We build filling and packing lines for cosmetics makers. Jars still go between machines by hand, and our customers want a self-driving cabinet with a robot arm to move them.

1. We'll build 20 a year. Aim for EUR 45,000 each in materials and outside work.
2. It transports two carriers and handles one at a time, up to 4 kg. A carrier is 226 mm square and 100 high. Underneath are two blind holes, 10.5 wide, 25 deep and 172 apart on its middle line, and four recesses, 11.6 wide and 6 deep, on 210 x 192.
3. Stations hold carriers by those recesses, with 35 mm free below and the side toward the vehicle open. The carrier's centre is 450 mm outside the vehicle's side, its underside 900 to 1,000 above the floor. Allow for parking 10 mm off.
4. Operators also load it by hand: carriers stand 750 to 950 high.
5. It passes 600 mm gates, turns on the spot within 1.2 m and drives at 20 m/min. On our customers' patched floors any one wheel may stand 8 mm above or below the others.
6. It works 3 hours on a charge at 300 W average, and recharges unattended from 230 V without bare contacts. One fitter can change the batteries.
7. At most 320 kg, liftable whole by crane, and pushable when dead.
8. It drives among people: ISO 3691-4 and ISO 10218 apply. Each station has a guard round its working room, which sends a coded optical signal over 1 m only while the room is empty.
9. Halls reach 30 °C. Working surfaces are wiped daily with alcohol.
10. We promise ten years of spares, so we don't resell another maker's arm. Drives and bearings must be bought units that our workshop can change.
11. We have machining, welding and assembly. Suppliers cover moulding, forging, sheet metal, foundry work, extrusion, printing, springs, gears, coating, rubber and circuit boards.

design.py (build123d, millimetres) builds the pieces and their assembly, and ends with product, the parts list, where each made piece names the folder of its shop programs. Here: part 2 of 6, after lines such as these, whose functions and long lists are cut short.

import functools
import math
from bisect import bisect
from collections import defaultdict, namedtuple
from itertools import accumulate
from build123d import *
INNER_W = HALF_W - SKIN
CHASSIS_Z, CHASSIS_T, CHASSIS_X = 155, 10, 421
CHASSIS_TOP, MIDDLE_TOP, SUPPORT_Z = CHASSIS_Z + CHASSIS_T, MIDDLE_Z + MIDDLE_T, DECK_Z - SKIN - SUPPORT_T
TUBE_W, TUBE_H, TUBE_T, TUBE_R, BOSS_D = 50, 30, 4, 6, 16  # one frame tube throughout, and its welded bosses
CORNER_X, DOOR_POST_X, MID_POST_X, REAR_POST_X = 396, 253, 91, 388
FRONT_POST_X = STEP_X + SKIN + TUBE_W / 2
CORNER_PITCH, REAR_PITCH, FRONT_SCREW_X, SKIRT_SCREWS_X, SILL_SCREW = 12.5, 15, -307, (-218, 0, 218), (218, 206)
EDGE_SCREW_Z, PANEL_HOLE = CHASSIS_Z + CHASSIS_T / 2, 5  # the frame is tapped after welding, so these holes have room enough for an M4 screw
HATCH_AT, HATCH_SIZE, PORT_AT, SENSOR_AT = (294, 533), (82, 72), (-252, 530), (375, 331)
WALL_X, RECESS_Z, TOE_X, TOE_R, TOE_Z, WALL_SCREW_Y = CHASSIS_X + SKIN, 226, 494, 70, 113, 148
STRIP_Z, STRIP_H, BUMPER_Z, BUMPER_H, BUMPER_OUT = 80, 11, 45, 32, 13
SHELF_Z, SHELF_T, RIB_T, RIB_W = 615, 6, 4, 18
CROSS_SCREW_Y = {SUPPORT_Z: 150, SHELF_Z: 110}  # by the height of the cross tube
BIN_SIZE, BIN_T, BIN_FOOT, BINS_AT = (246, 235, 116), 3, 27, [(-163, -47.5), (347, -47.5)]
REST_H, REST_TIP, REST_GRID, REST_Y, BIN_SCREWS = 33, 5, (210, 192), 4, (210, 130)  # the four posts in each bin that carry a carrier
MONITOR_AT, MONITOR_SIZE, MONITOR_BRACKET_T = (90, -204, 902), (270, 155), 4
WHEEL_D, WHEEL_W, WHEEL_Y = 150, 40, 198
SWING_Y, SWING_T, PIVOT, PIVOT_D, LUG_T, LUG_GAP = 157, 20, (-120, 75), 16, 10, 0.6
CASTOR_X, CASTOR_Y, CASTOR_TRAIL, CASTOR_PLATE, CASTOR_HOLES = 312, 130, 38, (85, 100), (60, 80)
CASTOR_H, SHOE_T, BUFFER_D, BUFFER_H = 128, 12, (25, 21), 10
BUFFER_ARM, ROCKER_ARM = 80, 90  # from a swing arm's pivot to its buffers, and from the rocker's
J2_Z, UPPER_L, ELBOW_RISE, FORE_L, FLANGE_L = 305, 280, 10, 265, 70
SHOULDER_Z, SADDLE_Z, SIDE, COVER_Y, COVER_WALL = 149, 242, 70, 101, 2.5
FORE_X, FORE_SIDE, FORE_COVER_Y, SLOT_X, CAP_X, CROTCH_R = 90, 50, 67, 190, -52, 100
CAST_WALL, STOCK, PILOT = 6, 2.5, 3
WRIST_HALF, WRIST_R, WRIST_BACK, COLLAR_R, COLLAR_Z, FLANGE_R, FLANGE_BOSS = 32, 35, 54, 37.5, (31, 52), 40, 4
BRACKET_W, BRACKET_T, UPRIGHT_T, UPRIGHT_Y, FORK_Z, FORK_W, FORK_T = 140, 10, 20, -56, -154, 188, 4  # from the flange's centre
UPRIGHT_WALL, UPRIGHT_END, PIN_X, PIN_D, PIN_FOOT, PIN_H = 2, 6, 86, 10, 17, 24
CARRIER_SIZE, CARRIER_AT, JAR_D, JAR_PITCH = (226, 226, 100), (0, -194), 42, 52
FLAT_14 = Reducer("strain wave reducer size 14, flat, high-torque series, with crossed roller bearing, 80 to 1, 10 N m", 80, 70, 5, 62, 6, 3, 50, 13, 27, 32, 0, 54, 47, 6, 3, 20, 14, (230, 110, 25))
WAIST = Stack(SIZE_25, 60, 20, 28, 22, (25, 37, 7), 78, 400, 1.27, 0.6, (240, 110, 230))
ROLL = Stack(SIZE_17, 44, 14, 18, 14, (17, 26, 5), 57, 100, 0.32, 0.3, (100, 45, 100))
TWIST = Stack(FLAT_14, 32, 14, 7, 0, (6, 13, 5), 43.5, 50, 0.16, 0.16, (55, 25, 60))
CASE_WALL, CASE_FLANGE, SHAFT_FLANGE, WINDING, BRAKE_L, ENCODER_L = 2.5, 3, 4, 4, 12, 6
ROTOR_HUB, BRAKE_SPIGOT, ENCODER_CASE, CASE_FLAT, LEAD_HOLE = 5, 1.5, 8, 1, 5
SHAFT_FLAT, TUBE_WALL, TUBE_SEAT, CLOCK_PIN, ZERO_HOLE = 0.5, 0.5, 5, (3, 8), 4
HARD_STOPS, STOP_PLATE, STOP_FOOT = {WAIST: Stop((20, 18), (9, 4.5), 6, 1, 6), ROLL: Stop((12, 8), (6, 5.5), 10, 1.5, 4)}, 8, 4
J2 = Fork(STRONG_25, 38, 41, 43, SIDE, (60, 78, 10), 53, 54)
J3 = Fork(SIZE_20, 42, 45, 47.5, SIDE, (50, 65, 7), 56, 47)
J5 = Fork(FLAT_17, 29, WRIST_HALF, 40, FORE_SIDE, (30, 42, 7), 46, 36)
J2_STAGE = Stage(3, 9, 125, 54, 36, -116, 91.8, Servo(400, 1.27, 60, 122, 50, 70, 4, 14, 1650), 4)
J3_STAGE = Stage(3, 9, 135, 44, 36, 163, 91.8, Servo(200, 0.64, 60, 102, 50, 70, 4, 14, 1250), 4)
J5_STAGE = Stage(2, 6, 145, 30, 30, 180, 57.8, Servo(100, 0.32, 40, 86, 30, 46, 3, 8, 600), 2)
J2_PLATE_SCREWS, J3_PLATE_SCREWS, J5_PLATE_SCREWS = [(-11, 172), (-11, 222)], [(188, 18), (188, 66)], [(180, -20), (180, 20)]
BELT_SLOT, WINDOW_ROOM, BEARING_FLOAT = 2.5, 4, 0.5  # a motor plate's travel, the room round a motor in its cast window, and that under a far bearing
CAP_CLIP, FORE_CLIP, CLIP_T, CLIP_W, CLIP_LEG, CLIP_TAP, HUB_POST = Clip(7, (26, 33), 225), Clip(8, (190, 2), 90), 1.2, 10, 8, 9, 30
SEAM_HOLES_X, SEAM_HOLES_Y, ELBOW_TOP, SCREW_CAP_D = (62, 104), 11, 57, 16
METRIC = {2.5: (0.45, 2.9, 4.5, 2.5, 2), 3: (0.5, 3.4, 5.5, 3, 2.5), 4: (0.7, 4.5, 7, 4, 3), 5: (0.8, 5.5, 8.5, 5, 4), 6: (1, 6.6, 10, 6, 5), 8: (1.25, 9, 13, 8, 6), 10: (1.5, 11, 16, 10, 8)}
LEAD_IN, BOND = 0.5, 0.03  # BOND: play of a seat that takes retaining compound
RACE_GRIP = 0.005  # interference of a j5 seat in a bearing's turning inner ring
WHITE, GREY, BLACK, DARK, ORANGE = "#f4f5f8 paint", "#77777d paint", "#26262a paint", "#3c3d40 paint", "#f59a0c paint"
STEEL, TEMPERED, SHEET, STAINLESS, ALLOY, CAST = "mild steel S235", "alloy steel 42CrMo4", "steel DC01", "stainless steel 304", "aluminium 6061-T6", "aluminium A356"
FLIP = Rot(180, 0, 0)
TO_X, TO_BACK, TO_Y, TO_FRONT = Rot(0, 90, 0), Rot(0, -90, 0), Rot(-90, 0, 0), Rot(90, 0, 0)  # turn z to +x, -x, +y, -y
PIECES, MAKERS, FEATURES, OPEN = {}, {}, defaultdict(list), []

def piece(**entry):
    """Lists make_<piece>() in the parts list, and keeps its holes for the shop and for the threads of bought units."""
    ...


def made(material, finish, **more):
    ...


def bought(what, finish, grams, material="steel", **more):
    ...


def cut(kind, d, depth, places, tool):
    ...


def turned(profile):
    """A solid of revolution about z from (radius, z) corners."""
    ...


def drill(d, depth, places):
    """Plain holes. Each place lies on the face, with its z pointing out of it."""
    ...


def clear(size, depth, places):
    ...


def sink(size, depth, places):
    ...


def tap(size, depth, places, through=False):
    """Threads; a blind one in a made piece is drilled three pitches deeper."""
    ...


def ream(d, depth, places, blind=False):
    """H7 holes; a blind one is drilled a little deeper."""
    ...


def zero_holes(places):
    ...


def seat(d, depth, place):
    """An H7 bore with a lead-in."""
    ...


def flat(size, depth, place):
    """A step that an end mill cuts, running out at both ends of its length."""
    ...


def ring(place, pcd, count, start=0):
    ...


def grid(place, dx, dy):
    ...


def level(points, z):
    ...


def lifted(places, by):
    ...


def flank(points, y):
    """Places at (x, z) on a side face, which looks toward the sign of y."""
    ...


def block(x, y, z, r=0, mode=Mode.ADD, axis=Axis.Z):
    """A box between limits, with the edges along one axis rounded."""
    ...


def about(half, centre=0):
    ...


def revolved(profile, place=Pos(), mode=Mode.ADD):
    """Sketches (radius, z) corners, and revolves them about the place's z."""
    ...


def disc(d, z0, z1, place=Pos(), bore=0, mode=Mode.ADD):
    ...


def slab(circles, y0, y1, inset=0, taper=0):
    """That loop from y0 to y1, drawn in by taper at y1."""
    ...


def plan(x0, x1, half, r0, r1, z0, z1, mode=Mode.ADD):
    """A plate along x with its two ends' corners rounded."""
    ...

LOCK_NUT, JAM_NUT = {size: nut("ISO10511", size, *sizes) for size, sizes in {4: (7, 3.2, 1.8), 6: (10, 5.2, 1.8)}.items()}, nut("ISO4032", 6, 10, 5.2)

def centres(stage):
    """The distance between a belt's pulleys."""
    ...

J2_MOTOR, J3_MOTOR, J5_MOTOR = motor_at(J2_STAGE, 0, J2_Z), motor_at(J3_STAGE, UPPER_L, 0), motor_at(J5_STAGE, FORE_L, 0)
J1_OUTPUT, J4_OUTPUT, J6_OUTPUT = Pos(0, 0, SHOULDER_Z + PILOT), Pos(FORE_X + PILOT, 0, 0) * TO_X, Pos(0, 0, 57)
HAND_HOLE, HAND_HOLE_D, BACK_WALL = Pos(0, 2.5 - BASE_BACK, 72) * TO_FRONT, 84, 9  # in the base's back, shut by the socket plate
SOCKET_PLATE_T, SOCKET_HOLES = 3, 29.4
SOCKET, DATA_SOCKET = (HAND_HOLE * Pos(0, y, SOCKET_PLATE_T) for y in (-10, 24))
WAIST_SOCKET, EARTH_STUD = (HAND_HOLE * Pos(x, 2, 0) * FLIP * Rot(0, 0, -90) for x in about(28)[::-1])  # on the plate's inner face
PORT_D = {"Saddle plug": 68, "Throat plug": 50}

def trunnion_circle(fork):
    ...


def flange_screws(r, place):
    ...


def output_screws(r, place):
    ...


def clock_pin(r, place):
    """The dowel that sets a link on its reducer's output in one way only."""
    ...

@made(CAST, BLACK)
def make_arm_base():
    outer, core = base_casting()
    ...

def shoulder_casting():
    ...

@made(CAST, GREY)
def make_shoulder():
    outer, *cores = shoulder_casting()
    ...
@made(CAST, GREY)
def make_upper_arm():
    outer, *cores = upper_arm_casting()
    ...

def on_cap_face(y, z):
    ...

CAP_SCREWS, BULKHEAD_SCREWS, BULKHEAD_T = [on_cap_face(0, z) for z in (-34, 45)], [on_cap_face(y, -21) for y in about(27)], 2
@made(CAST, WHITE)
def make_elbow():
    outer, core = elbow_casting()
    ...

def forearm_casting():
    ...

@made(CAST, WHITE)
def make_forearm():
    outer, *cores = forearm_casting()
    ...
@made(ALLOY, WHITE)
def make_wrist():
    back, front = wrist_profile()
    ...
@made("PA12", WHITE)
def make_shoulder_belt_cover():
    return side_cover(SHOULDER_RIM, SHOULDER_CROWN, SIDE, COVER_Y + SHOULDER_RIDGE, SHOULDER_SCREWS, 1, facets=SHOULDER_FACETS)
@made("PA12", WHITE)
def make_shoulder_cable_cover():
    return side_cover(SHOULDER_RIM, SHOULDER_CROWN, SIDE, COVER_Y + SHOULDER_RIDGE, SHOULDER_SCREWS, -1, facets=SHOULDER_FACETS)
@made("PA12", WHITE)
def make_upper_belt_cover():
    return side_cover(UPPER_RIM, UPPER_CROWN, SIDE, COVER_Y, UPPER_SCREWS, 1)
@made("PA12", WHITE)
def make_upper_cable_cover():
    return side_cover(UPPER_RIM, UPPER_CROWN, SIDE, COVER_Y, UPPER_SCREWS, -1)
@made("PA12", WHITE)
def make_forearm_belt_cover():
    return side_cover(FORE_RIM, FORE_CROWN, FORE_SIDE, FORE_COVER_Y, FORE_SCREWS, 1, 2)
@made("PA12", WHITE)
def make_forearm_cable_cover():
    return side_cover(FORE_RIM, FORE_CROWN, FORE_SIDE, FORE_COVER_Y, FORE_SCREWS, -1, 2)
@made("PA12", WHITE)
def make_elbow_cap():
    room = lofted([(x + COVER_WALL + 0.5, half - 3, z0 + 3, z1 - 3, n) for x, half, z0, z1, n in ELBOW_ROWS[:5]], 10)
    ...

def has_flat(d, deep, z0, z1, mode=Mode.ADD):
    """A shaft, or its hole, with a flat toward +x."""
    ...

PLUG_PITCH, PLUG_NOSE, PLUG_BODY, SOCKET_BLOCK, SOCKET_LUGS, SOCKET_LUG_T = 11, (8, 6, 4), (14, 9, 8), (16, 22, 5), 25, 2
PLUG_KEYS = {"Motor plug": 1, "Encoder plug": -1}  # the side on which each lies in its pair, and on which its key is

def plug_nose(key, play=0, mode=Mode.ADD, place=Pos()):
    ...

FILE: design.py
def plug_wells(place):
    """A pair of keyed sockets in a face, each with a notch for its plug's latch."""
    for key in PLUG_KEYS.values():
        well = place * Pos(0, key * PLUG_PITCH / 2, 0)
        plug_nose(key, 0.05, Mode.SUBTRACT, well)
        add(Solid.make_box(1, 3.2, 2.05, Plane((-PLUG_NOSE[0] / 2 - 0.6, -1.6, -PLUG_NOSE[2] - 0.05))).moved(well), mode=Mode.SUBTRACT)


def drive_plug(key):
    """Its cable may leave at either end or on top. The crimped contacts go into it after the cable is threaded."""
    (long, wide, high), edge, deep = PLUG_BODY, -PLUG_NOSE[0] / 2, PLUG_NOSE[2]
    with BuildPart() as part:
        block(about(long / 2), about(wide / 2), (0, high), 1)
        plug_nose(key)
        block((edge - 0.7, edge + 1.6), about(2), (-deep, high - 1.5), mode=Mode.SUBTRACT)
        latch = [(edge, high - 1), (edge, -2.1), (edge - 0.45, -2.1), (edge, -deep), (edge + 0.8, -deep), (edge + 0.8, high - 1)]
        add(Solid.extrude(Face(Wire.make_polygon([(x, -1.5, z) for x, z in latch])), (0, 3, 0)))
    return part.part


for name, what in zip(PLUG_KEYS, ("6 ways, 250 V 9 A", "4 ways and screen")):
    bought(f"keyed latching plug, {what}", "black plastic", 2, "PA6")(lambda key=PLUG_KEYS[name]: drive_plug(key), name)


def socket_lugs(place):
    return grid(place, SOCKET_LUGS, 0)


@bought("pair of keyed sockets, 6 ways and 4 ways, with two screw lugs", "#e8e8e8 plastic", 3, "PA6")
def make_drive_socket():
    """Ends the flying leads of a frameless motor, its brake and its encoder. It stands in the motor's own link, so that these never flex."""
    long, wide, high = SOCKET_BLOCK
    with BuildPart() as part:
        block(about(long / 2), about(wide / 2), (0, high), 1)
        block(about(SOCKET_LUGS / 2 + 3.5), about(3.5), (0, SOCKET_LUG_T), 3)
        clear(3, SOCKET_LUG_T, socket_lugs(Pos(0, 0, SOCKET_LUG_T)))
        plug_wells(Pos(0, 0, high))
    return part.part


ROLL_SOCKET = on_cap_face(0, -11) * Pos(0, 0, BULKHEAD_T) * Rot(0, 0, -90)


@made(STEEL, "zinc steel")
def make_elbow_bulkhead():
    """Carries the roll motor's sockets under the elbow's cap."""
    with BuildPart() as part:
        block((CAP_X - BULKHEAD_T, CAP_X), about(32), (-27, -3), 5, axis=Axis.X)
        clear(3, BULKHEAD_T, lifted(BULKHEAD_SCREWS, BULKHEAD_T))
        tap(3, BULKHEAD_T, socket_lugs(ROLL_SOCKET), through=True)
    return part.part


def motor_tail(stage):
    """Where a servo's sockets lie in its back, toward the cable window; their x is the way that the leads come from."""
    x, turn = {J2_STAGE: (23, 0), J3_STAGE: (-6, 180), J5_STAGE: (0, 90)}[stage]
    return Pos(x, 0, -stage.servo.length) * FLIP * Rot(0, 0, turn)


def reducer(name, r, stack=None):
    """Lists the three parts of a bought strain wave unit, which has its own crossed roller bearing and lip seals."""
    shaft, front = r.bore + 5 if r.bore else 8, r.flange - r.seat
    floor = 2 - r.seat if r.body > r.out_d else front

    def make_housing():
        with BuildPart() as part:
            top = -PILOT - 1 if r.body > r.out_d else front
            revolved([(0, -r.back), (r.body / 2 - 0.4, -r.back), (r.body / 2, 0.4 - r.back), (r.body / 2, top - 0.4), (r.body / 2 - 0.4, top), (0, top)])
            disc(r.od, -r.seat, front)
            clear(r.screw, r.flange, flange_screws(r, Pos(0, 0, front)))
            disc(r.out_d + 0.9, floor, 0, mode=Mode.SUBTRACT)
            disc(shaft + 0.9, -r.end, 0, mode=Mode.SUBTRACT)
            if stack:
                disc(stack.od - 0.02, -r.back - 2, -r.back, bore=r.in_d + 6)  # spigot for the motor case
                tap(3, 6, ring(Pos(0, 0, -r.back) * FLIP, stack.case_pcd, 4, 45))
        return part.part

    def make_output():
        with BuildPart() as part:
            inner = shaft / 2 + 0.45
            revolved([(inner, floor + 0.3), (r.out_d / 2, floor + 0.3), (r.out_d / 2, -0.5), (r.out_d / 2 - 0.5, 0), (inner, 0)])
            tap(r.out_screw, 1.5 * r.out_screw + 1, output_screws(r, Pos()))
            drill(CLOCK_PIN[0] + BOND, CLOCK_PIN[1] / 2 + 0.5, [clock_pin(r, Pos())])
        return part.part

    def make_input():
        with BuildPart() as part:
            disc(shaft, -r.back - 1, -1, bore=r.bore)
            if r.in_pcd:
                disc(r.in_d, -r.end, -r.back - 0.4, bore=r.bore)
                tap(3, 4.5, ring(Pos(0, 0, -r.end) * FLIP, r.in_pcd, 6))
            else:
                has_flat(r.in_d, 0.5, -r.end, -r.back - 1)
        return part.part
    for part, make, grams, finish in zip(("housing", "output", "input"), (make_housing, make_output, make_input), r.grams, ("grey steel", "bright steel", "bright steel")):
        bought(r.name, finish, grams, "alloy steel")(make, f"{name} {part}")


def bearing(name, bore, od, wide, what):
    """Lists the two rings of a sealed ball bearing."""
    split = (bore + 0.32 * (od - bore)) / 2
    for part, (r0, r1) in (("inner ring", (bore / 2, split)), ("outer ring", (split + 0.25, od / 2))):
        def make_ring(r0=r0, r1=r1):
            with BuildPart() as race:
                revolved([(r0, 0), (r1, 0), (r1, wide), (r0, wide)])
                chamfer(race.edges().filter_by(lambda edge: edge.geom_type == GeomType.CIRCLE and abs(edge.radius - split) > 0.5), 0.3)
            return race.part
        extra = {} if what.startswith("BEARING") else dict(finish="bright steel", material="bearing steel", grams=round(0.0195 * (r1 ** 2 - r0 ** 2) * wide))
        piece(bought=what, **extra)(make_ring, f"{name} {part}")


def stations(s):
    """Along a motor stack: where the windings begin, the case's floor begins, the brake begins behind that floor, and the encoder begins."""
    coil = -s.reducer.end - SHAFT_FLANGE - 4
    floor = coil - WINDING - s.stack - ROTOR_HUB - 1
    brake = floor - 1 - s.tail[2] - BEARING_FLOAT - BRAKE_SPIGOT
    return coil, floor, brake, brake - BRAKE_L


def ring_screw(s, radius):
    """On the line of the set screw in the encoder's ring."""
    return Pos(radius, 0, stations(s)[3] - ENCODER_L / 2 - 0.25) * TO_X


def hub_screw(s, radius):
    """On the line of the set screw in the rotor's hub."""
    return Pos(radius, 0, stations(s)[1] + 1 + ROTOR_HUB / 2) * TO_X


def brake_circle(s):
    return s.od - 7


def tail_screws(s, z):
    """They pass through encoder and brake into the case's floor."""
    return ring(Pos(0, 0, z) * FLIP, brake_circle(s), 3 if s.bore else 2, 270)


def rotor_shaft_profile(s):
    """The rotor slides up to the collar, which stays inside the heads of the flange's screws. The tail bearing is pressed on; behind its seat, brake disc and encoder ring slide."""
    r, (coil, floor, _, end), tail, inner = s.reducer, stations(s), (s.tail[0] - BOND) / 2, s.bore / 2
    last, collar, journal = end - ENCODER_L, (r.in_pcd - METRIC[3][2]) / 2 - 0.05, (s.shaft - BOND) / 2
    race, race_end = (s.tail[0] + RACE_GRIP) / 2, floor - 1 - s.tail[2]
    shoulder = [(journal - LEAD_IN, floor - 1)] * (s.shaft - s.tail[0] > 2 * LEAD_IN)
    return [(inner, -r.end), (r.in_d / 2 + 0.01, -r.end), (r.in_d / 2 + 0.01, 1.6 - r.end), (r.in_d / 2 + 0.41, 2 - r.end), (r.in_d / 2 + 2, 2 - r.end), (r.in_d / 2 + 2, -r.end - SHAFT_FLANGE),
            (collar, -r.end - SHAFT_FLANGE), (collar, coil - WINDING), (journal, coil - WINDING), (journal, floor - 1 + LEAD_IN), *shoulder, (race, floor - 1),
            (race, race_end), (tail, race_end - LEAD_IN), (tail, last + LEAD_IN), (tail - LEAD_IN, last), (inner, last)]


def motor_case_profile(s):
    (coil, floor, brake, _), back, bore, out = stations(s), -s.reducer.back, s.od / 2 + 0.02, s.od / 2 + CASE_WALL
    rim, shoulder, race = s.reducer.body / 2 - 0.25, coil - WINDING - s.stack, (s.tail[1] + BOND) / 2
    return [(bore + LEAD_IN, back), (rim, back), (rim, back - CASE_FLANGE), (out, back - CASE_FLANGE), (out, brake), (race + LEAD_IN, brake), (race, brake + LEAD_IN), (race, floor - 1), (race - 1.2, floor - 1),
            (race - 1.2, floor), (bore - 1.6, floor), (bore - 1.6, shoulder), (bore, shoulder), (bore, back - LEAD_IN)]


def rotor_shaft(s):
    _, floor, brake, end = stations(s)
    with BuildPart() as part:
        revolved(rotor_shaft_profile(s))
        clear(3, SHAFT_FLANGE, ring(Pos(0, 0, -s.reducer.end), s.reducer.in_pcd, 6))
        for d, z0, z1 in ((s.shaft, floor - 2.5, floor + ROTOR_HUB + 1.5), (s.tail[0], end - ENCODER_L - 1, brake)):  # one for the rotor, one for the brake's disc and the encoder's ring
            flat((d, z1 - z0), SHAFT_FLAT, Pos(d / 2, 0, (z0 + z1) / 2) * TO_X * Rot(0, 0, 90))
    return part.part


def lead_hole(s):
    return Pos(s.od / 2 + CASE_WALL, 0, stations(s)[1] + 3) * TO_X


def case_pad(s, turn):
    """On a flat of a motor case, over its floor; x points to the tail."""
    return Rot(0, 0, turn) * Pos(s.od / 2 + CASE_WALL - CASE_FLAT, 0, stations(s)[2] + 4) * TO_X


EARTH_TURN, CLIP_TURN = 180, 270


def motor_case(s):
    """Its floor carries the tail bearing, and outside it the brake, the earth screw and a clip for the harness."""
    _, floor, brake, _ = stations(s)
    with BuildPart() as part:
        revolved(motor_case_profile(s))
        clear(3, CASE_FLANGE, ring(Pos(0, 0, -s.reducer.back), s.case_pcd, 4, 45))
        tap(3, floor - brake, tail_screws(s, brake), through=True)
        drill(LEAD_HOLE, CASE_WALL + 3, [lead_hole(s)])
        for size, depth, turn in ((3, 6.5, EARTH_TURN), (4, 6, CLIP_TURN))[:2 if s.bore else 1]:
            flat((20, 11), CASE_FLAT, case_pad(s, turn) * Pos(-0.5, 0, CASE_FLAT) * Rot(0, 0, 90))
            tap(size, depth, [case_pad(s, turn)])
    return part.part


def stack_units(name, s):
    """Lists the bought parts of a motor that stands in line with its reducer. Encoder and brake come off from behind, and the rotor off its shaft, without breaking a bond."""
    (coil, floor, brake, end), gap = stations(s), round(0.7 * s.od)
    hub, circle, core = s.tail[0] + 4, brake_circle(s), coil - WINDING - s.stack

    def make_stator():
        with BuildPart() as part:
            disc(s.od, core, coil - WINDING, bore=gap)
            disc(s.od - 5, core - WINDING, coil, bore=gap + 1)
        return part.part

    def make_rotor():
        with BuildPart() as part:
            disc(gap - 1.2, core, coil - WINDING, bore=s.shaft)
            disc(s.shaft + 10, core - ROTOR_HUB, core)
            has_flat(s.shaft, SHAFT_FLAT - 0.02, core - ROTOR_HUB, core, Mode.SUBTRACT)
            tap(3, 6, [hub_screw(s, s.shaft / 2 + 5)])
        return part.part

    def make_brake():
        with BuildPart() as part:
            disc(s.od + 2, end, brake, bore=hub + 1)
            disc(s.tail[1] - 0.02, brake, brake + BRAKE_SPIGOT, bore=s.tail[1] - 3)
            disc(circle - 4.5, brake - 4.5, brake - 2, mode=Mode.SUBTRACT)
            clear(3, BRAKE_L, tail_screws(s, end))
        return part.part

    def make_brake_disc():
        with BuildPart() as part:
            disc(hub, end + 2, brake - 1)
            disc(circle - 5.5, brake - 4.3, brake - 2.2)
            has_flat(s.tail[0], SHAFT_FLAT - 0.02, end, brake, Mode.SUBTRACT)
        return part.part

    def make_reader():
        with BuildPart() as part:
            disc(s.od, end - ENCODER_CASE, end, bore=s.bore + 1 if s.bore else 0)
            disc(circle - 5, end - ENCODER_L - 0.5, end, mode=Mode.SUBTRACT)
            drill(3.4, (s.od - circle) / 2 + 4, [ring_screw(s, s.od / 2)])
            clear(3, ENCODER_CASE, tail_screws(s, end - ENCODER_CASE))
        return part.part

    def make_code_ring():
        with BuildPart() as part:
            disc(circle - 6, end - ENCODER_L + 0.5, end - 1, bore=s.tail[0])
            tap(3, (circle - s.tail[0]) / 2 - 2.4, [ring_screw(s, circle / 2 - 3)])
        return part.part
    motor = f"frameless servo motor {s.od} x {s.stack}, rotor on a hub with bore {s.shaft} and flat, {s.watts} W, {s.torque} N m, 200 V, with thermistor"
    holder = f"spring-applied brake {s.brake} N m, 24 V, bore {s.tail[0]} with flat, {s.od + 2} x {BRAKE_L}, spigot {s.tail[1]}"
    encoder = f"multi-turn absolute ring encoder {s.od}, bore {s.tail[0]}, 17 bit, on a four-wire bus, with thermistor input"
    for part, make, what, finish, grams in (("stator", make_stator, motor, "copper", s.grams[0]), ("rotor", make_rotor, motor, "nickel", s.grams[1]), ("brake", make_brake, holder, "zinc steel", 0.6 * s.grams[2]),
                                            ("brake disc", make_brake_disc, holder, "black", 0.1 * s.grams[2])):
        bought(what, finish, round(grams))(make, f"{name} {part}")
    bought(encoder, "black plastic", s.od // 3, "PBT-GF30")(make_reader, f"{name} encoder reader")
    bought(encoder, "black", s.od // 6)(make_code_ring, f"{name} encoder ring")
    reducer(f"{name} reducer", s.reducer, s)
    bearing(f"{name} tail bearing", *s.tail, "BEARING " + {25: "6805", 17: "6803", 6: "686"}[s.tail[0]])


@made("steel C45", "bright steel")
def make_waist_rotor_shaft():
    return rotor_shaft(WAIST)


@made("steel C45", "bright steel")
def make_forearm_rotor_shaft():
    return rotor_shaft(ROLL)


@made("steel C45", "bright steel")
def make_twist_rotor_shaft():
    return rotor_shaft(TWIST)


@made(ALLOY, "aluminium")
def make_waist_motor_case():
    return motor_case(WAIST)


@made(ALLOY, "aluminium")
def make_forearm_motor_case():
    return motor_case(ROLL)


@made(ALLOY, "aluminium")
def make_twist_motor_case():
    return motor_case(TWIST)


def tube_end(s):
    return stations(s)[3] - ENCODER_CASE - 2


def cable_tube(s):
    """Bonded against a shoulder in the turning link, and guided at its far end by a bush, so that it can't meet the rotor shaft."""
    with BuildPart() as part:
        disc(s.bore - 2, tube_end(s), TUBE_SEAT, bore=s.bore - 2 - 2 * TUBE_WALL)
    return part.part


@made(STAINLESS, "stainless steel")
def make_waist_cable_tube():
    return cable_tube(WAIST)


@made(STAINLESS, "stainless steel")
def make_forearm_cable_tube():
    return cable_tube(ROLL)


def tube_bush(s):
    bore, od, face = s.bore / 2 - 0.95, (s.bore + 1.04) / 2, stations(s)[3] - ENCODER_CASE
    with BuildPart() as part:
        revolved([(bore, face - 1.5), (od + 1.5, face - 1.5), (od + 1.5, face), (od, face), (od, face + 1.5), (bore + 0.6, face + 1.5), (bore, face + 0.9)])
    return part.part


def edge_bush(hole, length, wall, flange, high, bead=0):
    """Lines a hole that cables pass; its flange stands above z = 0, and both mouths are rounded. A bead snaps out behind the hole."""
    r = hole / 2 + (-0.02 if bead else 0.02)
    tip = [(r + bead, 1.9 - bead - length), (r, 1.9 - length)] if bead else [(r, 0.6 - length)]
    with BuildPart() as part:
        revolved([(r - wall, -length), (r - 0.3, -length), *tip, (r, 0), (flange / 2, 0), (flange / 2, high), (r - wall, high)])
        mouths = part.edges().filter_by(GeomType.CIRCLE).group_by(SortBy.RADIUS)[0].sort_by(Axis.Z)
        fillet(mouths[0], wall - 0.4)
        fillet(mouths[1], 0.9)
    return part.part


def stop_screws(s, place):
    screws, each = flange_screws(s.reducer, place), HARD_STOPS[s].screws // 2
    return screws[:each] + screws[-each:]


def stop_segment(s):
    """Lies under some of the reducer's screws. The waist's stop bears four times its drive's peak torque and the roll axis's twice, and each a strike at 60 degrees a second.
    From full speed it is the controller's safe limits that stop the axis."""
    r, stop = s.reducer, HARD_STOPS[s]
    inner, rim, half = r.body / 2 + 0.1, r.od / 2 + 0.1, (stop.screws - 1) * 180 / r.screws + 8.5
    with BuildPart() as part:
        with BuildSketch():
            Circle(rim)
            Circle(inner, mode=Mode.SUBTRACT)
            Polygon((0, 0), *((2 * rim * math.cos(math.radians(a)), 2 * rim * math.sin(math.radians(a))) for a in (-half, 0, half)), align=None, mode=Mode.INTERSECT)
        extrude(amount=STOP_PLATE)
        for way in (1, -1):
            flat((rim + 2, rim), STOP_PLATE - STOP_FOOT, Pos(rim / 2, way * (stop.tooth + rim) / 2, STOP_PLATE))
        sink(r.screw, STOP_FOOT, stop_screws(s, Pos(0, 0, STOP_FOOT)))
    return part.part


def stop_pin_profile(s):
    (shank, deep), (tip, long) = HARD_STOPS[s][:2]
    return [(0, -deep), (shank / 2 - LEAD_IN, -deep), (shank / 2, LEAD_IN - deep), (shank / 2, 0), (tip / 2, 0), (tip / 2, long - LEAD_IN), (tip / 2 - LEAD_IN, long), (0, long)]


def turned_stop_pin(s):
    with BuildPart() as part:
        revolved(stop_pin_profile(s))
    return part.part


def stop_sleeve(s):
    tip, long = HARD_STOPS[s].tip
    with BuildPart() as part:
        disc(tip + 2 * HARD_STOPS[s].sleeve, 0, long, bore=tip - 0.3)
    return part.part


@made(TEMPERED, "bright steel")
def make_waist_stop_segment():
    return stop_segment(WAIST)


@made("steel C45", "bright steel")
def make_forearm_stop_segment():
    return stop_segment(ROLL)


@made(TEMPERED, "bright steel")
def make_waist_stop_pin():
    return turned_stop_pin(WAIST)


@made("steel C45", "bright steel")
def make_forearm_stop_pin():
    return turned_stop_pin(ROLL)


for name, stack in (("Waist", WAIST), ("Forearm", ROLL)):
    bought(f"flanged polymer bush for a {stack.bore - 2} tube, 3 long", "#d8c98a plastic", 0.6, "POM")(lambda s=stack: tube_bush(s), f"{name} tube bush")
    bought(f"buffer sleeve, polyurethane 95 Shore A, bore {HARD_STOPS[stack].tip[0]}", "#b8322a rubber", 0.2, "polyurethane rubber")(lambda s=stack: stop_sleeve(s), f"{name} stop sleeve")
    bought(f"push-in end bush for a {stack.bore - 2} x {TUBE_WALL} tube", "black plastic", 0.4, "PA6")(lambda s=stack: edge_bush(s.bore - 2 - 2 * TUBE_WALL, 6, 0.8, s.bore - 2.2, 2), f"{name} edge bush")


@bought("push-in lead bush for a 5 hole", "black plastic", 0.1, "PA6")
def make_lead_bush():
    return edge_bush(LEAD_HOLE, 4, 0.7, 7.5, 1)


def trunnion_bore(fork):
    return fork.bearing[0] - 10


def trunnion_profile(fork):
    """The bearing is set on it with retaining compound, and floats in the link, whose seat is deeper than the bearing is wide."""
    bore, od, wide = fork.bearing[0] - BOND, *fork.bearing[1:]
    ear, link, inner = fork.half + 0.5 - fork.seat, fork.half - fork.seat, trunnion_bore(fork) / 2
    rim, pilot = trunnion_circle(fork) / 2 + 4, (od + 1) / 2 - 0.01
    return [(inner + 1.5, 4), (rim, 4), (rim, 0), (pilot, 0), (pilot, ear + LEAD_IN), (pilot - LEAD_IN, ear), (bore / 2 + 2, ear), (bore / 2 + 2, link), (bore / 2, link),
            (bore / 2, link - wide + LEAD_IN), (bore / 2 - LEAD_IN, link - wide), (inner + 1.5, link - wide), (inner, link - wide + 1.5), (inner, 2.5)]


def trunnion(fork):
    with BuildPart() as part:
        revolved(trunnion_profile(fork))
        clear(3, 4, ring(Pos(0, 0, 4), trunnion_circle(fork), 6))
        tap(3, 4, ring(Pos(0, 0, 4), trunnion_circle(fork), 2, 30), through=True)  # two screws jack it out, and its bearing with it
    return part.part


@made(ALLOY, "aluminium")
def make_shoulder_trunnion():
    return trunnion(J2)


@made(ALLOY, "aluminium")
def make_elbow_trunnion():
    return trunnion(J3)


@made(ALLOY, "aluminium")
def make_wrist_trunnion():
    return trunnion(J5)


def motor_plate(stage, at, screws):
    """Carries a servo motor; its slots lie along the belt, to tension it."""
    m, spots = stage.servo, [(x - at[0], at[1] - z) for x, z in screws]
    edge = METRIC[m.screw][1] / 2 + max(3.5, stage.plate + 0.5)
    wide = max(m.frame / 2, max(abs(y) for _, y in spots) + edge)
    narrow = min(wide, m.frame / 2 + 1.5)  # the far end stays clear of the cover's round nose
    with BuildPart() as part:
        with BuildSketch() as outline:
            Polygon((-m.frame / 2, -narrow), (spots[0][0] + edge, -wide), (spots[0][0] + edge, wide), (-m.frame / 2, narrow), align=None)
            fillet(outline.vertices(), 4)
            Circle(m.pilot / 2 + 0.1, mode=Mode.SUBTRACT)
            with PolarLocations(m.pcd / 2, 4, 45):
                Circle(METRIC[m.screw][1] / 2, mode=Mode.SUBTRACT)
            with Locations(*spots):
                SlotCenterToCenter(BELT_SLOT, METRIC[m.screw][1], rotation=-stage.way, mode=Mode.SUBTRACT)
        extrude(amount=stage.plate)
    return part.part


@made(STEEL, "zinc steel")
def make_shoulder_motor_plate():
    return motor_plate(J2_STAGE, J2_MOTOR, J2_PLATE_SCREWS)


@made(STEEL, "zinc steel")
def make_elbow_motor_plate():
    return motor_plate(J3_STAGE, J3_MOTOR, J3_PLATE_SCREWS)


@made(STEEL, "zinc steel")
def make_wrist_motor_plate():
    return motor_plate(J5_STAGE, J5_MOTOR, J5_PLATE_SCREWS)


def belt_run(stage):
    """Pitch radii, the slant of the runs and their length."""
    r1, r2 = (n * stage.pitch / math.tau for n in (stage.driven, stage.driver))
    slant = math.asin((r1 - r2) / centres(stage))
    return r1, r2, slant, centres(stage) * math.cos(slant)

def toothed(stage, teeth, half):
    """A pulley's rim, with a groove toward +x."""
    p, tip = stage.pitch, teeth * stage.pitch / math.tau - 0.127 * stage.pitch
    groove = [(tip, -0.39), (tip - 0.42 * p, -0.2), (tip - 0.42 * p, 0.2), (tip, 0.39)]
    corners = [(r * math.cos(a := math.tau * k / teeth + u * p / tip), r * math.sin(a), -half) for k in range(teeth) for r, u in groove]
    add(Solid.extrude(Face(Wire.make_polygon(corners)), (0, 0, 2 * half)))
    return tip


def belt_units(name, fork, stage):
    """Lists the bought parts of a belt-driven fork joint."""
    m, r, form = stage.servo, fork.reducer, "HTD 3M" if stage.pitch == 3 else "GT2"
    half, reach = stage.width / 2 + 0.4, stage.y + stage.width / 2 + 0.7 - fork.side

    def make_motor():
        with BuildPart() as part:
            block(about(m.frame / 2), about(m.frame / 2), (-8, 0), m.frame / 10)
            block(about(m.frame / 2), about(m.frame / 2), (-m.length, -8), 0.14 * m.frame)
            plug_wells(motor_tail(stage))
            disc(m.pilot, 0, stage.plate - 0.5)
            disc(m.shaft + 0.4, -20, 4, mode=Mode.SUBTRACT)
            tap(m.screw, 7, ring(Pos(), m.pcd, 4, 45))
        return part.part

    def make_motor_shaft():
        with BuildPart() as part:
            disc(m.shaft, -19.7, stage.plate)
            has_flat(m.shaft, m.shaft / 14 if r.bore else 0.5, stage.plate, reach)
        return part.part

    def make_plain_pulley():
        with BuildPart() as part:
            toothed(stage, stage.driven, half + 0.7)
            has_flat(r.in_d + 0.02, 0.5, -15, 8, Mode.SUBTRACT)
        return part.part

    def make_motor_pulley():
        with BuildPart() as part:
            tip = toothed(stage, stage.driver, half)
            for z in (half, -half - 0.7):
                disc(2 * tip + 3.5, z, z + 0.7)
            if r.bore:
                disc(26, -half - 7.7, -half - 0.7)
                tap(4, 7, [Pos(13, 0, -half - 4.2) * TO_X])
            has_flat(m.shaft + 0.02, m.shaft / 14 if r.bore else 0.5, -15, 8, Mode.SUBTRACT)
        return part.part

    def make_reducer_pulley():
        web = fork.output + r.end - stage.y
        with BuildPart() as part:
            toothed(stage, stage.driven, half - 0.1)
            disc(r.in_d + 0.02, -half, web, mode=Mode.SUBTRACT)
            disc(r.in_d + 0.4, web + 2.2, half, mode=Mode.SUBTRACT)
            disc(r.bore, -half, half, mode=Mode.SUBTRACT)
            clear(3, 2.2, ring(Pos(0, 0, web + 2.2), r.in_pcd, 6))
        return part.part

    def make_belt():
        (r1, r2, slant, run), c, p = belt_run(stage), centres(stage), stage.pitch

        def spot(s, out):
            for length, x, radius, turn, way in ((run, 0, r1, math.pi / 2 - slant, 0), (r2 * (math.pi - 2 * slant), c, r2, math.pi / 2 - slant, 1), (run, c, r2, slant - math.pi / 2, 0), (math.inf, 0, r1, slant - math.pi / 2, 1)):
                if s < length:
                    a, along = turn - way * s / radius, (1 - way) * s
                    return x + (radius + out) * math.cos(a) + along * math.sin(a), (radius + out) * math.sin(a) - along * math.cos(a), -stage.width / 2
                s -= length
        teeth = [spot((k + 0.5 + u) * p, -h * p) for k in range(stage.teeth) for u, h in ((-0.33, 0.12), (-0.15, 0.5), (0.15, 0.5), (0.33, 0.12))]
        with BuildPart() as part:
            add(slab([(0, 0, r1 + 0.27 * p), (c, 0, r2 + 0.27 * p)], -stage.width / 2, stage.width / 2).moved(TO_FRONT))
            add(Solid.extrude(Face(Wire.make_polygon(teeth)), (0, 0, stage.width)), mode=Mode.SUBTRACT)
        return part.part
    motor = f"AC servo motor {m.watts} W, {m.torque} N m, 200 V, frame {m.frame}, with spring brake {m.torque} N m 24 V and absolute bus encoder; to order with tapped flange, rear sockets and the shaft cut to {reach:.1f}"
    bought(motor, "black", m.grams - m.shaft ** 2 // 4, "aluminium")(make_motor, f"{name} motor")
    bought(motor, "bright steel", m.shaft ** 2 // 4)(make_motor_shaft, f"{name} motor shaft")
    pulley = f"toothed pulley {form}, {{}} teeth, for a {stage.width} mm belt, finished bore {{}}"
    bought(pulley.format(stage.driver, m.shaft), "aluminium", 28 if r.bore else 5, "aluminium")(make_motor_pulley, f"{name} motor pulley")
    if r.bore:
        bought(pulley.format(stage.driven, f"{r.in_d}, without flanges"), "aluminium", 14, "aluminium")(make_reducer_pulley, f"{name} reducer pulley")
    else:
        bought(pulley.format(stage.driven, f"{r.in_d} with flat, without flanges"), "aluminium", 4, "aluminium")(make_plain_pulley, f"{name} reducer pulley")
    bore, long = trunnion_bore(fork), fork.seat + 4.5 - fork.half + fork.bearing[2]
    bought(f"snap-in polymer liner for a {bore} hole, {long} long", "black plastic", round(bore * long / 280), "PA6")(lambda: edge_bush(bore, long, 1, bore + 6, 1, 0.4), f"{name} liner")
    bought(f"timing belt {form}, {stage.pitch} mm pitch, {stage.width} wide, endless, {stage.teeth * stage.pitch} long, {stage.teeth} teeth", "black rubber", stage.teeth * stage.width // 150, "rubber", flexible=True)(make_belt, f"{name} belt")
    reducer(f"{name} reducer", r)
    bearing(f"{name} bearing", *fork.bearing, "thin section bearing {} x {} x {}, radial, sealed".format(*fork.bearing))


for joint, stack in (("Waist", WAIST), ("Forearm", ROLL), ("Twist", TWIST)):
    stack_units(joint, stack)
for joint, fork, stage in (("Shoulder", J2, J2_STAGE), ("Elbow", J3, J3_STAGE), ("Wrist", J5, J5_STAGE)):
    belt_units(joint, fork, stage)


@made("PA12", GREY)
def make_saddle_plug():
    """Shuts the hole through which the waist's screws are driven; set in silicone, and prised out for service."""
    with BuildPart() as part:
        add(turned([(0, SADDLE_Z - 24), (PORT_D["Saddle plug"] / 2 - 0.2, SADDLE_Z - 24), (PORT_D["Saddle plug"] / 2 - 0.2, SADDLE_Z + 5), (0, SADDLE_Z + 5)]).cut(*shoulder_casting()[1:]))
    return part.part


@made("PA12", WHITE)
def make_throat_plug():
    """Shuts the hole through which the roll axis's screws are driven; set in silicone too."""
    with BuildPart() as part:
        add(turned([(0, SLOT_X - 6), (PORT_D["Throat plug"] / 2 - 0.2, SLOT_X - 6), (PORT_D["Throat plug"] / 2 - 0.2, SLOT_X + 20), (0, SLOT_X + 20)]).moved(TO_X).cut(forearm_casting()[2]))
    return part.part


@made(STEEL, BLACK)
def make_socket_plate():
    """Goes on last; the harness is plugged up through the hole behind it."""
    with BuildPart() as part:
        big, small = (HAND_HOLE.inverse() * place for place in (SOCKET, DATA_SOCKET))
        disc(HAND_HOLE_D + 19, 0, SOCKET_PLATE_T)
        block(about(HAND_HOLE_D), (-HAND_HOLE_D, -HAND_HOLE_D / 2 - 7), (0, SOCKET_PLATE_T), mode=Mode.SUBTRACT)  # a flat to prise it out by
        drill(29, SOCKET_PLATE_T, [big])
        drill(16.2, SOCKET_PLATE_T, [small])
        clear(3, SOCKET_PLATE_T, ring(Pos(0, 0, SOCKET_PLATE_T), HAND_HOLE_D + 9, 4, 45))
        tap(3, SOCKET_PLATE_T, grid(big, SOCKET_HOLES, SOCKET_HOLES) + socket_lugs(HAND_HOLE.inverse() * WAIST_SOCKET), through=True)
        clear(4, SOCKET_PLATE_T, [HAND_HOLE.inverse() * EARTH_STUD])  # the coat is masked off round it
    return part.part


@bought("panel socket M12, A-coded, 8 pins, screened", "nickel", 22, "brass", threads=[{"male": True, "d": 16, "pitch": 1, "from": [0, 0, 0], "to": [0, 0, -12]}, {"male": True, "d": 12, "pitch": 1, "from": [0, 0, 5], "to": [0, 0, 14]}])
def make_data_socket():
    with BuildPart() as part:
        revolved([(0, -12), (8, -12), (8, 0), (10, 0), (10, 4), (6, 4), (6, 14), (0, 14)])
    return part.part


@bought("cable plug M12, A-coded, 8 pins, screened, with coupling nut", "nickel", 25, "brass", threads=[{"male": False, "d": 12, "pitch": 1, "from": [0, 0, 7], "to": [0, 0, 14]}])
def make_data_plug():
    with BuildPart() as part:
        revolved([(6, 7), (7.5, 7), (7.5, 36), (5, 44), (0, 44), (0, 14), (6, 14)])
    return part.part


@bought("push-in cap for a 14 hole", "black plastic", 2, "TPE")
def make_signal_cap():
    with BuildPart() as part:
        revolved([(0, -6), (6.5, -6), (7.2, -5), (7.2, 0), (9, 0), (9, 3), (8, 4), (0, 4)])
    return part.part


@bought("push-in cap for a 6.6 screw well", "#8b8b90 plastic", 0.5, "TPE")
def make_screw_cap():
    with BuildPart() as part:
        revolved([(0, -5), (3, -5), (3.55, -4.4), (3.55, 0), (SCREW_CAP_D / 2, 0), (SCREW_CAP_D / 2 - 1.5, 1), (0, 1.2)])
    return part.part


@bought("circular socket, shell size 19, 32 pins, 7.5 A each, square flange", "nickel", 60, "aluminium", threads=[{"male": True, "d": 28, "pitch": 1, "from": [0, 0, 5], "to": [0, 0, 14]}])
def make_arm_socket():
    with BuildPart() as part:
        block(about(18.25), about(18.25), (0, 3), 3)
        disc(28, -14, 14)
        clear(3, 3, grid(Pos(0, 0, 3), SOCKET_HOLES, SOCKET_HOLES))
    return part.part


@bought("circular plug, shell size 19, 32 pins, keyed, with coupling nut and cable clamp", "nickel", 110, "aluminium", threads=[{"male": False, "d": 28, "pitch": 1, "from": [0, 0, 7], "to": [0, 0, 14]}])
def make_arm_plug():
    with BuildPart() as part:
        revolved([(14, 7), (18, 7), (18, 24), (14, 26), (14, 42), (10, 50), (0, 50), (0, 14), (14, 14)])
    return part.part


def p_clip(d):
    """Drawn shut by its screw at the origin; the bundle runs along y."""
    centre = (d / 2 + CLIP_LEG, CLIP_T + d / 2)
    with BuildPart() as part:
        plan(-CLIP_W / 2, centre[0], CLIP_W / 2, 4, 0, 0, 2 * CLIP_T)
        disc(d + 2 * CLIP_T - 0.02, *about(CLIP_W / 2), *flank([centre], 1e-9))
        disc(d, *about(CLIP_W), *flank([centre], 1e-9), mode=Mode.SUBTRACT)
        clear(4, 2 * CLIP_T, [Pos(0, 0, 2 * CLIP_T)])
    return part.part


for d in (12, 10, 8, 7):
    bought(f"nylon P-clip {d} mm, {CLIP_W} wide, M4", "black plastic", d / 8, "PA6")(lambda d=d: p_clip(d), f"P-clip {d}")


WASHER_T = 0.8


@piece(bought="ISO7089 M4", finish="zinc steel")
def make_washer():
    with BuildPart() as part:
        disc(9, 0, WASHER_T, bore=4.3)
    return part.part


def standoff(size, flats, high):
    with BuildPart() as part:
        with BuildSketch():
            RegularPolygon(flats / 2, 6, major_radius=False)
        extrude(amount=high)
        disc(size, -6, 0)
        tap(size, size + 4, [Pos(0, 0, high)])
    return part.part


@bought(f"hexagon standoff M4 x {HUB_POST}, male and female", "zinc steel", 9, threads=[{"male": True, "d": 4, "pitch": 0.7, "from": [0, 0, 0], "to": [0, 0, -6]}])
def make_hub_standoff():
    return standoff(4, 7, HUB_POST)


TIE_AT, TIE_W = (4, -19.6, -25), 3.6  # in the wrist: where the twist motor's two cables pass under the tie, to each side


@bought("cable tie 3.6 x 140, nylon, 180 N", "black plastic", 0.6, "PA6", flexible=True)
def make_cable_tie():
    """The wrist has no room for a clip: this holds the harness on the brake's body."""
    (x, y, _), r = TIE_AT, TWIST.od / 2 + 1
    loop = [(0, 0, r), (-x, y, 1.8), (x, y, 1.8)]
    with BuildPart() as part:
        add(slab(loop, *about(TIE_W / 2), inset=-1).moved(TO_Y))
        block(about(2.5), (r, r + 4), about(2.8))
        add(slab(loop, *about(TIE_W)).moved(TO_Y), mode=Mode.SUBTRACT)
    return part.part


@bought("self-adhesive mount with a cable tie, for a bundle of 3", "white plastic", 0.3, "PA6")
def make_small_cable_clip():
    with BuildPart() as part:
        block(about(6.5), about(6.5), (0, 1.5), 2)
        block(about(2.5), about(2.5), (1.5, 3.2))
        disc(5.4, -2.5, 2.5, Pos(0, 0, 5) * TO_X, 3)
    return part.part


# ======== Flange and tool. The flange's face is ISO 9409-1-31.5-4-M5.
TOOL_PCD, TOOL_PILOT = 31.5, 40
UPRIGHT_MID, UPRIGHT_TOP = UPRIGHT_Y - UPRIGHT_T / 2, PILOT - BRACKET_T
UPRIGHT_SCREWS = [(x, UPRIGHT_MID) for x in (-50, 0, 50)]
CARRIER_PINS = [(x, CARRIER_AT[1]) for x in about(PIN_X)]
JARS = [(CARRIER_AT[0] + (i - 1.5) * JAR_PITCH, CARRIER_AT[1] + (k - 1.5) * JAR_PITCH) for i in range(4) for k in range(4)]
# Both cones catch a carrier that is 4 off its place. It is lifted at 0.5 m/s at most, so that in the hardest stop it hops 13 and stays on the pins' straight feet.
FORK_PIN_PROFILE = [(0, 0), (PIN_D / 2, 0), (PIN_D / 2, PIN_FOOT), (1, PIN_H), (0, PIN_H)]
REST_PROFILE = [(0, 0), (7, 0), (7, REST_H), (5.5, REST_H), (1, REST_H + REST_TIP), (0, REST_H + REST_TIP)]


def flange_profile():
    hub, face, pilot, boss = J6_OUTPUT.position.Z, FLANGE_L - FLANGE_BOSS, FLAT_14.out_d / 2 + 0.01, TOOL_PILOT / 2 - 0.01
    return [(0, hub), (pilot, hub), (pilot, hub - 3.5), (pilot + LEAD_IN, hub - 4), (FLANGE_R, hub - 4), (FLANGE_R, face - 2), (FLANGE_R - 2, face), (boss, face), (boss, FLANGE_L - LEAD_IN), (boss - LEAD_IN, FLANGE_L),
            (10 + LEAD_IN, FLANGE_L), (10, FLANGE_L - LEAD_IN), (10, FLANGE_L - 6), (0, FLANGE_L - 6)]


@made(ALLOY, "#1c1c1e anodised")
def make_tool_flange():
    with BuildPart() as part:
        revolved(flange_profile())
        tap(5, 13, ring(Pos(0, 0, FLANGE_L), TOOL_PCD, 4, 45), through=True)
        ream(5, 13, ring(Pos(0, 0, FLANGE_L), TOOL_PCD, 1))
        holes = output_screws(FLAT_14, Pos(0, 0, FLANGE_L - FLANGE_BOSS))
        cut("counterbore", 6, 3.2, holes, turned([(0, 0), (3, 0), (3, -3.2), (0, -3.2)]))
        clear(3, 9, holes)
        zero_holes([place * TO_X for place in ring(Pos(0, 0, J6_OUTPUT.position.Z + 3), 2 * FLANGE_R, 4)])  # one of them lines up with the hole in the wrist's collar at zero
        ream(CLOCK_PIN[0] + BOND, 9, [clock_pin(FLAT_14, Pos(0, 0, FLANGE_L - FLANGE_BOSS))])
    return part.part


@made(ALLOY, ORANGE)
def make_tool_head():
    back, half = UPRIGHT_Y - UPRIGHT_T, BRACKET_W / 2 - 3
    with BuildPart() as part:
        add(slab([(0, 0, 36), (-half, UPRIGHT_Y, 3), (-half, back + 3, 3), (half, back + 3, 3), (half, UPRIGHT_Y, 3)], -PILOT, -UPRIGHT_TOP).moved(TO_Y))
        seat(TOOL_PILOT, PILOT, Pos(0, 0, PILOT))
        clear(5, -UPRIGHT_TOP, ring(Pos(), TOOL_PCD, 4, 45))
        ream(5 + BOND, -UPRIGHT_TOP, ring(Pos(), TOOL_PCD, 1))
        sink(4, BRACKET_T, level(UPRIGHT_SCREWS, PILOT))
    return part.part


@made(ALLOY, ORANGE)
def make_tool_upright():
    with BuildPart() as part:
        with BuildSketch():
            RectangleRounded(BRACKET_W, UPRIGHT_T, 2.5)
            RectangleRounded(BRACKET_W - 2 * UPRIGHT_WALL, UPRIGHT_T - 2 * UPRIGHT_WALL, 2.5 - UPRIGHT_WALL, mode=Mode.SUBTRACT)
        extrude(amount=UPRIGHT_TOP - FORK_Z - 2 * UPRIGHT_END)
    return part.part


@made(ALLOY, ORANGE)
def make_upright_end():
    """Welded on each end of the upright's tube and dressed flush."""
    with BuildPart() as part:
        block(about(BRACKET_W / 2), about(UPRIGHT_T / 2), (0, UPRIGHT_END), 2.5)
        drill(6, UPRIGHT_END, [Pos(25, 0, UPRIGHT_END)])  # vent
        tap(4, UPRIGHT_END, level([(x, 0) for x, _ in UPRIGHT_SCREWS], UPRIGHT_END), through=True)
    return part.part


@made("aluminium 7075-T6", "aluminium")
def make_fork_plate():
    """Narrower than the carrier, so that it passes between the bins' posts."""
    with BuildPart() as part:
        with BuildSketch(Plane.XY.offset(FORK_Z - FORK_T)):
            with Locations(CARRIER_AT):
                RectangleRounded(FORK_W, CARRIER_SIZE[1] - 2, 6)
            with Locations((0, UPRIGHT_Y - 17)):
                RectangleRounded(BRACKET_W, 34, 2.5)
            with Locations(CARRIER_AT), GridLocations(44, JAR_PITCH, 4, 4):
                Circle(17, mode=Mode.SUBTRACT)
        extrude(amount=FORK_T)
        for size, spots in ((4, UPRIGHT_SCREWS), (3, CARRIER_PINS)):
            sink(size, FORK_T, [place * FLIP for place in level(spots, FORK_Z - FORK_T)])
    return part.part


@made(STAINLESS, "stainless steel")
def make_fork_pin():
    with BuildPart() as part:
        revolved(FORK_PIN_PROFILE)
        tap(3, 6, [FLIP])
    return part.part


@made(ALLOY, "#f59a0c anodised")
def make_rest_post():
    with BuildPart() as part:
        revolved(REST_PROFILE)
        tap(3, 8, [FLIP])
    return part.part


def dowel(d, length):
    def make_dowel():
        with BuildPart() as part:
            disc(d, 0, length)
            chamfer(part.edges().filter_by(GeomType.CIRCLE), 0.4)
        return part.part
    if f"Dowel {d}x{length}" not in PIECES:
        piece(bought=f"ISO2338 {d}x{length}")(make_dowel, f"Dowel {d}x{length}")
    return f"Dowel {d}x{length}"


@bought("customer's carrier for 16 jars", "#d9dadc plastic", 700, "PP", prop=True)
def make_carrier():
    with BuildPart() as part:
        block(about(CARRIER_SIZE[0] / 2, CARRIER_AT[0]), about(CARRIER_SIZE[1] / 2, CARRIER_AT[1]), (FORK_Z, FORK_Z + CARRIER_SIZE[2]), 6)
        drill(JAR_D + 1, 60, level(JARS, FORK_Z + CARRIER_SIZE[2]))
        for place in level(CARRIER_PINS, FORK_Z):
            disc(PIN_D + 0.5, 0, PIN_H + 1, place, mode=Mode.SUBTRACT)
        for place in grid(Pos(*CARRIER_AT, FORK_Z), *REST_GRID):
            disc(11.6, 0, REST_TIP + 1, place, mode=Mode.SUBTRACT)
    return part.part


@bought("cosmetics jar 42 x 62", "#c4c8d2 plastic", 60, "PP", prop=True)
def make_jar():
    with BuildPart() as part:
        revolved([(0, 0), (JAR_D / 2, 0), (JAR_D / 2, 62), (JAR_D / 2 - 3, 62), (JAR_D / 2 - 4, 60), (0, 60)])
    return part.part


# ======== The vehicle's frame. Pieces that stand once are drawn where they stand.
HALF_TURN = Rot(0, 0, 180)
SIDES = [Pos(), HALF_TURN]
FOUR = [(a, b) for a in (1, -1) for b in (1, -1)]
# Electrical units: place, the plate they stand on, size of the case, sockets
Unit = namedtuple("Unit", "x y z size sockets")
UNITS = {"Left wheel driver": Unit(335, -45, CHASSIS_TOP, (110, 66, 45), 6), "Right wheel driver": Unit(335, 45, CHASSIS_TOP, (110, 66, 45), 6),
         "Fuse box": Unit(-330, -62, CHASSIS_TOP, (120, 66, 40), 12), "Main contactor": Unit(-330, 8, CHASSIS_TOP, (90, 60, 40), 3), "Battery monitor": Unit(-330, 66, CHASSIS_TOP, (100, 36, 40), 4),
         "Arm controller": Unit(235, 0, MIDDLE_TOP, (320, 357, 94), 7), "Inverter": Unit(-180, 0, MIDDLE_TOP, (170, 300, 85), 5),
         "Computer": Unit(-35, -100, SHELF_Z + SHELF_T, (170, 140, 60), 9)}
MODULES = {"Converter": (-120, 50, 2), "Safety controller": (-45, 100, 12), "Logic controller": (50, 90, 14), "Radio switch": (115, 40, 6)}  # on the rail: y, width, sockets
RAIL_AT, RAIL_L, END_CLAMPS_Y = (-190, 0, SHELF_Z + SHELF_T), 340, (-149, 139)
BOARD_AT, BOARD_SIZE, BOARD_HOLES, STANDOFF = (-10, -110), (80, 130), (70, 120), 10
BOARD_PLUGS = {"supply": (-26, -44), **{name: (22, 16 * k - 40) for k, name in enumerate(("computer", "safety", "logic", "radio", "fan", "inverter"))}}
# Air comes in through the front soffit and the chassis, rises through the front cable window and passes the electrics;
# two fans draw it out behind the arm controller, down two ducts and through the rear soffit. 60 m3/h hold 340 W to 13 K over the hall.
FAN_X, FAN_Y, FAN_HOLES, DUCT_HALF, VENT_SLOTS, VENT_PITCH, VENT_SIZE = 454, 114, 71.5, 43, 8, 10, (66, 6)
FANS = [Pos(FAN_X, y, MIDDLE_TOP) for y in about(FAN_Y)]
CABLE_WAY, RISER_WAY, FRONT_WAY_AT, RISER_AT, SHELF_WAY = (110, 150), (60, 120), (-375, -14), (440, 0), (-10, 75)
MIDDLE_WINDOWS = [(255, 0, 220, 250), (-190, 0, 100, 240)]  # they save weight; the arm controller and the inverter shut them
WHEEL_WAY_X, WHEEL_WAY = 208, (70, 200)
CHASSIS_WAYS = [(0, 0, 210, 220), *((x, 0, *WHEEL_WAY) for x in about(WHEEL_WAY_X)), *((way * CHASSIS_X, 0, 36, 56) for way in (1, -1)),
                *((0, y, 90, WHEEL_W + 6) for y in about(WHEEL_Y))]  # the drive wheels rise into the last two
BRIDGE_X, BRIDGE_Y, BRIDGE_HALF, BRIDGE_H = 139, -125, 16, 18
FLOOR_READER, FLOOR_READER_SCREWS = Pos(-BRIDGE_X, 0, CHASSIS_Z) * FLIP, 96
EARTHS = {"Inverter": Pos(-240, 185, MIDDLE_TOP), "Arm controller": Pos(175, 205, MIDDLE_TOP)}  # paint is masked off round each
TAG_L = 12
BRAKE_KNOBS = [Pos(x, -208, MIDDLE_TOP) for x in about(14, HATCH_AT[0] + 18)]  # behind the hatch
DECK_WAYS = [(198, -180, 40), (26, -168, 16)]
MONITOR_FEET = [(MONITOR_AT[0] + x, -164) for x in (-30, 30)]
CROSS_TUBES = [(x, SUPPORT_Z) for x in (FRONT_POST_X, MID_POST_X, REAR_POST_X)] + [(x, SHELF_Z) for x in (FRONT_POST_X, MID_POST_X)]
ROCKER, LUGS_OFF = Pos(CASTOR_X, 0, PIVOT[1]), about((SWING_T + LUG_T) / 2 + LUG_GAP)
REAR_CASTORS = [Pos(CASTOR_X, y, CASTOR_H) for y in about(CASTOR_Y)]
BUFFERS = [Pos(x, y, CHASSIS_Z) * FLIP for y in about(SWING_Y) for x in about(BUFFER_ARM, PIVOT[0])] + [Pos(CASTOR_X, y, CHASSIS_Z) * FLIP for y in about(ROCKER_ARM)]
SCANNER_WAY_Z, TOE_WAYS = 190, [(-12, STRIP_Z), (12, STRIP_Z), (0, BUMPER_Z)]
WALL_HOLES, WALL_TOP_Z = [(y, z) for y in (-38, 38) for z in (136, 200)], 216
JUMPER_X = (378, 408)  # where the lengths of the bumper are wired to each other


def feet(unit):
    """A unit on the chassis is screwed from below; the others have lugs at their sides, clear of the cross tubes above."""
    if unit.z == CHASSIS_TOP:
        return grid(Pos(unit.x, unit.y, unit.z), unit.size[0] - 30, 0)
    return grid(Pos(unit.x, unit.y, unit.z), 0.6 * unit.size[0], unit.size[1] + 12)


def board_holes(place):
    return grid(place, *BOARD_HOLES) + grid(place, BOARD_HOLES[0], 0)


def fan_screws(up):
    return [place for fan in lifted(FANS, up) for place in grid(fan, FAN_HOLES, FAN_HOLES)]


def feet_on(z):
    return [place for unit in UNITS.values() if unit.z == z for place in feet(unit)]


def bin_screws(z):
    return [place for x, y in BINS_AT for place in grid(Pos(x, y + REST_Y, z), *BIN_SCREWS)]


def deck_screws(z):
    return bin_screws(z) + level(MONITOR_FEET, z)


def cross_screws(under, z):
    return [Pos(x, y, z) for x, top in CROSS_TUBES if top == under for y in about(CROSS_SCREW_Y[under])]


def floor_reader_screws(down):
    return [FLOOR_READER * Pos(0, y, down) for y in about(FLOOR_READER_SCREWS / 2)]


def windows(ways, z0, z1):
    for x, y, dx, dy in ways:
        block(about(dx / 2, x), about(dy / 2, y), (z0, z1), 12, Mode.SUBTRACT)


def frame_tube(length, m4=(), m3=(), across=(), d=0):
    """Stands along z, with its wide side along x; its -y face looks outward. The holes for panels and slides are drilled from templates once the frame is welded."""
    with BuildPart() as part:
        with BuildSketch():
            RectangleRounded(TUBE_W, TUBE_H, TUBE_R)
            RectangleRounded(TUBE_W - 2 * TUBE_T, TUBE_H - 2 * TUBE_T, TUBE_R - TUBE_T, mode=Mode.SUBTRACT)
        extrude(amount=length)
        for size, holes in ((4, m4), (3, m3)):
            if holes:
                tap(size, TUBE_T, holes, through=True)
        if across:
            drill(d, TUBE_H, across)
    return part.part


def narrow_faces(y, zs):
    return [Pos(way * TUBE_W / 2, y, z) * Rot(0, 90 * way, 0) for way in (1, -1) for z in zs]


def outer(xs, zs, foot):
    return flank([(x, z - foot) for x in xs for z in zs], -TUBE_H / 2)


@made(STEEL, DARK)
def make_chassis_plate():
    with BuildPart() as part:
        block(about(CHASSIS_X), about(INNER_W), (CHASSIS_Z, CHASSIS_TOP), TUBE_R)
        windows(CHASSIS_WAYS, CHASSIS_Z, CHASSIS_TOP)
        tap(6, CHASSIS_T, BUFFERS, through=True)
        tap(4, CHASSIS_T, floor_reader_screws(0), through=True)
        clear(4, CHASSIS_T, feet_on(CHASSIS_TOP))
        tap(4, 10, [side * place for side in SIDES for place in flank([(x, EDGE_SCREW_Z) for x in SKIRT_SCREWS_X], -INNER_W)])
        tap(5, 12, [side * Pos(CHASSIS_X, y, EDGE_SCREW_Z) * TO_X for side in SIDES for y in (-WALL_SCREW_Y, WALL_SCREW_Y)])
    return part.part
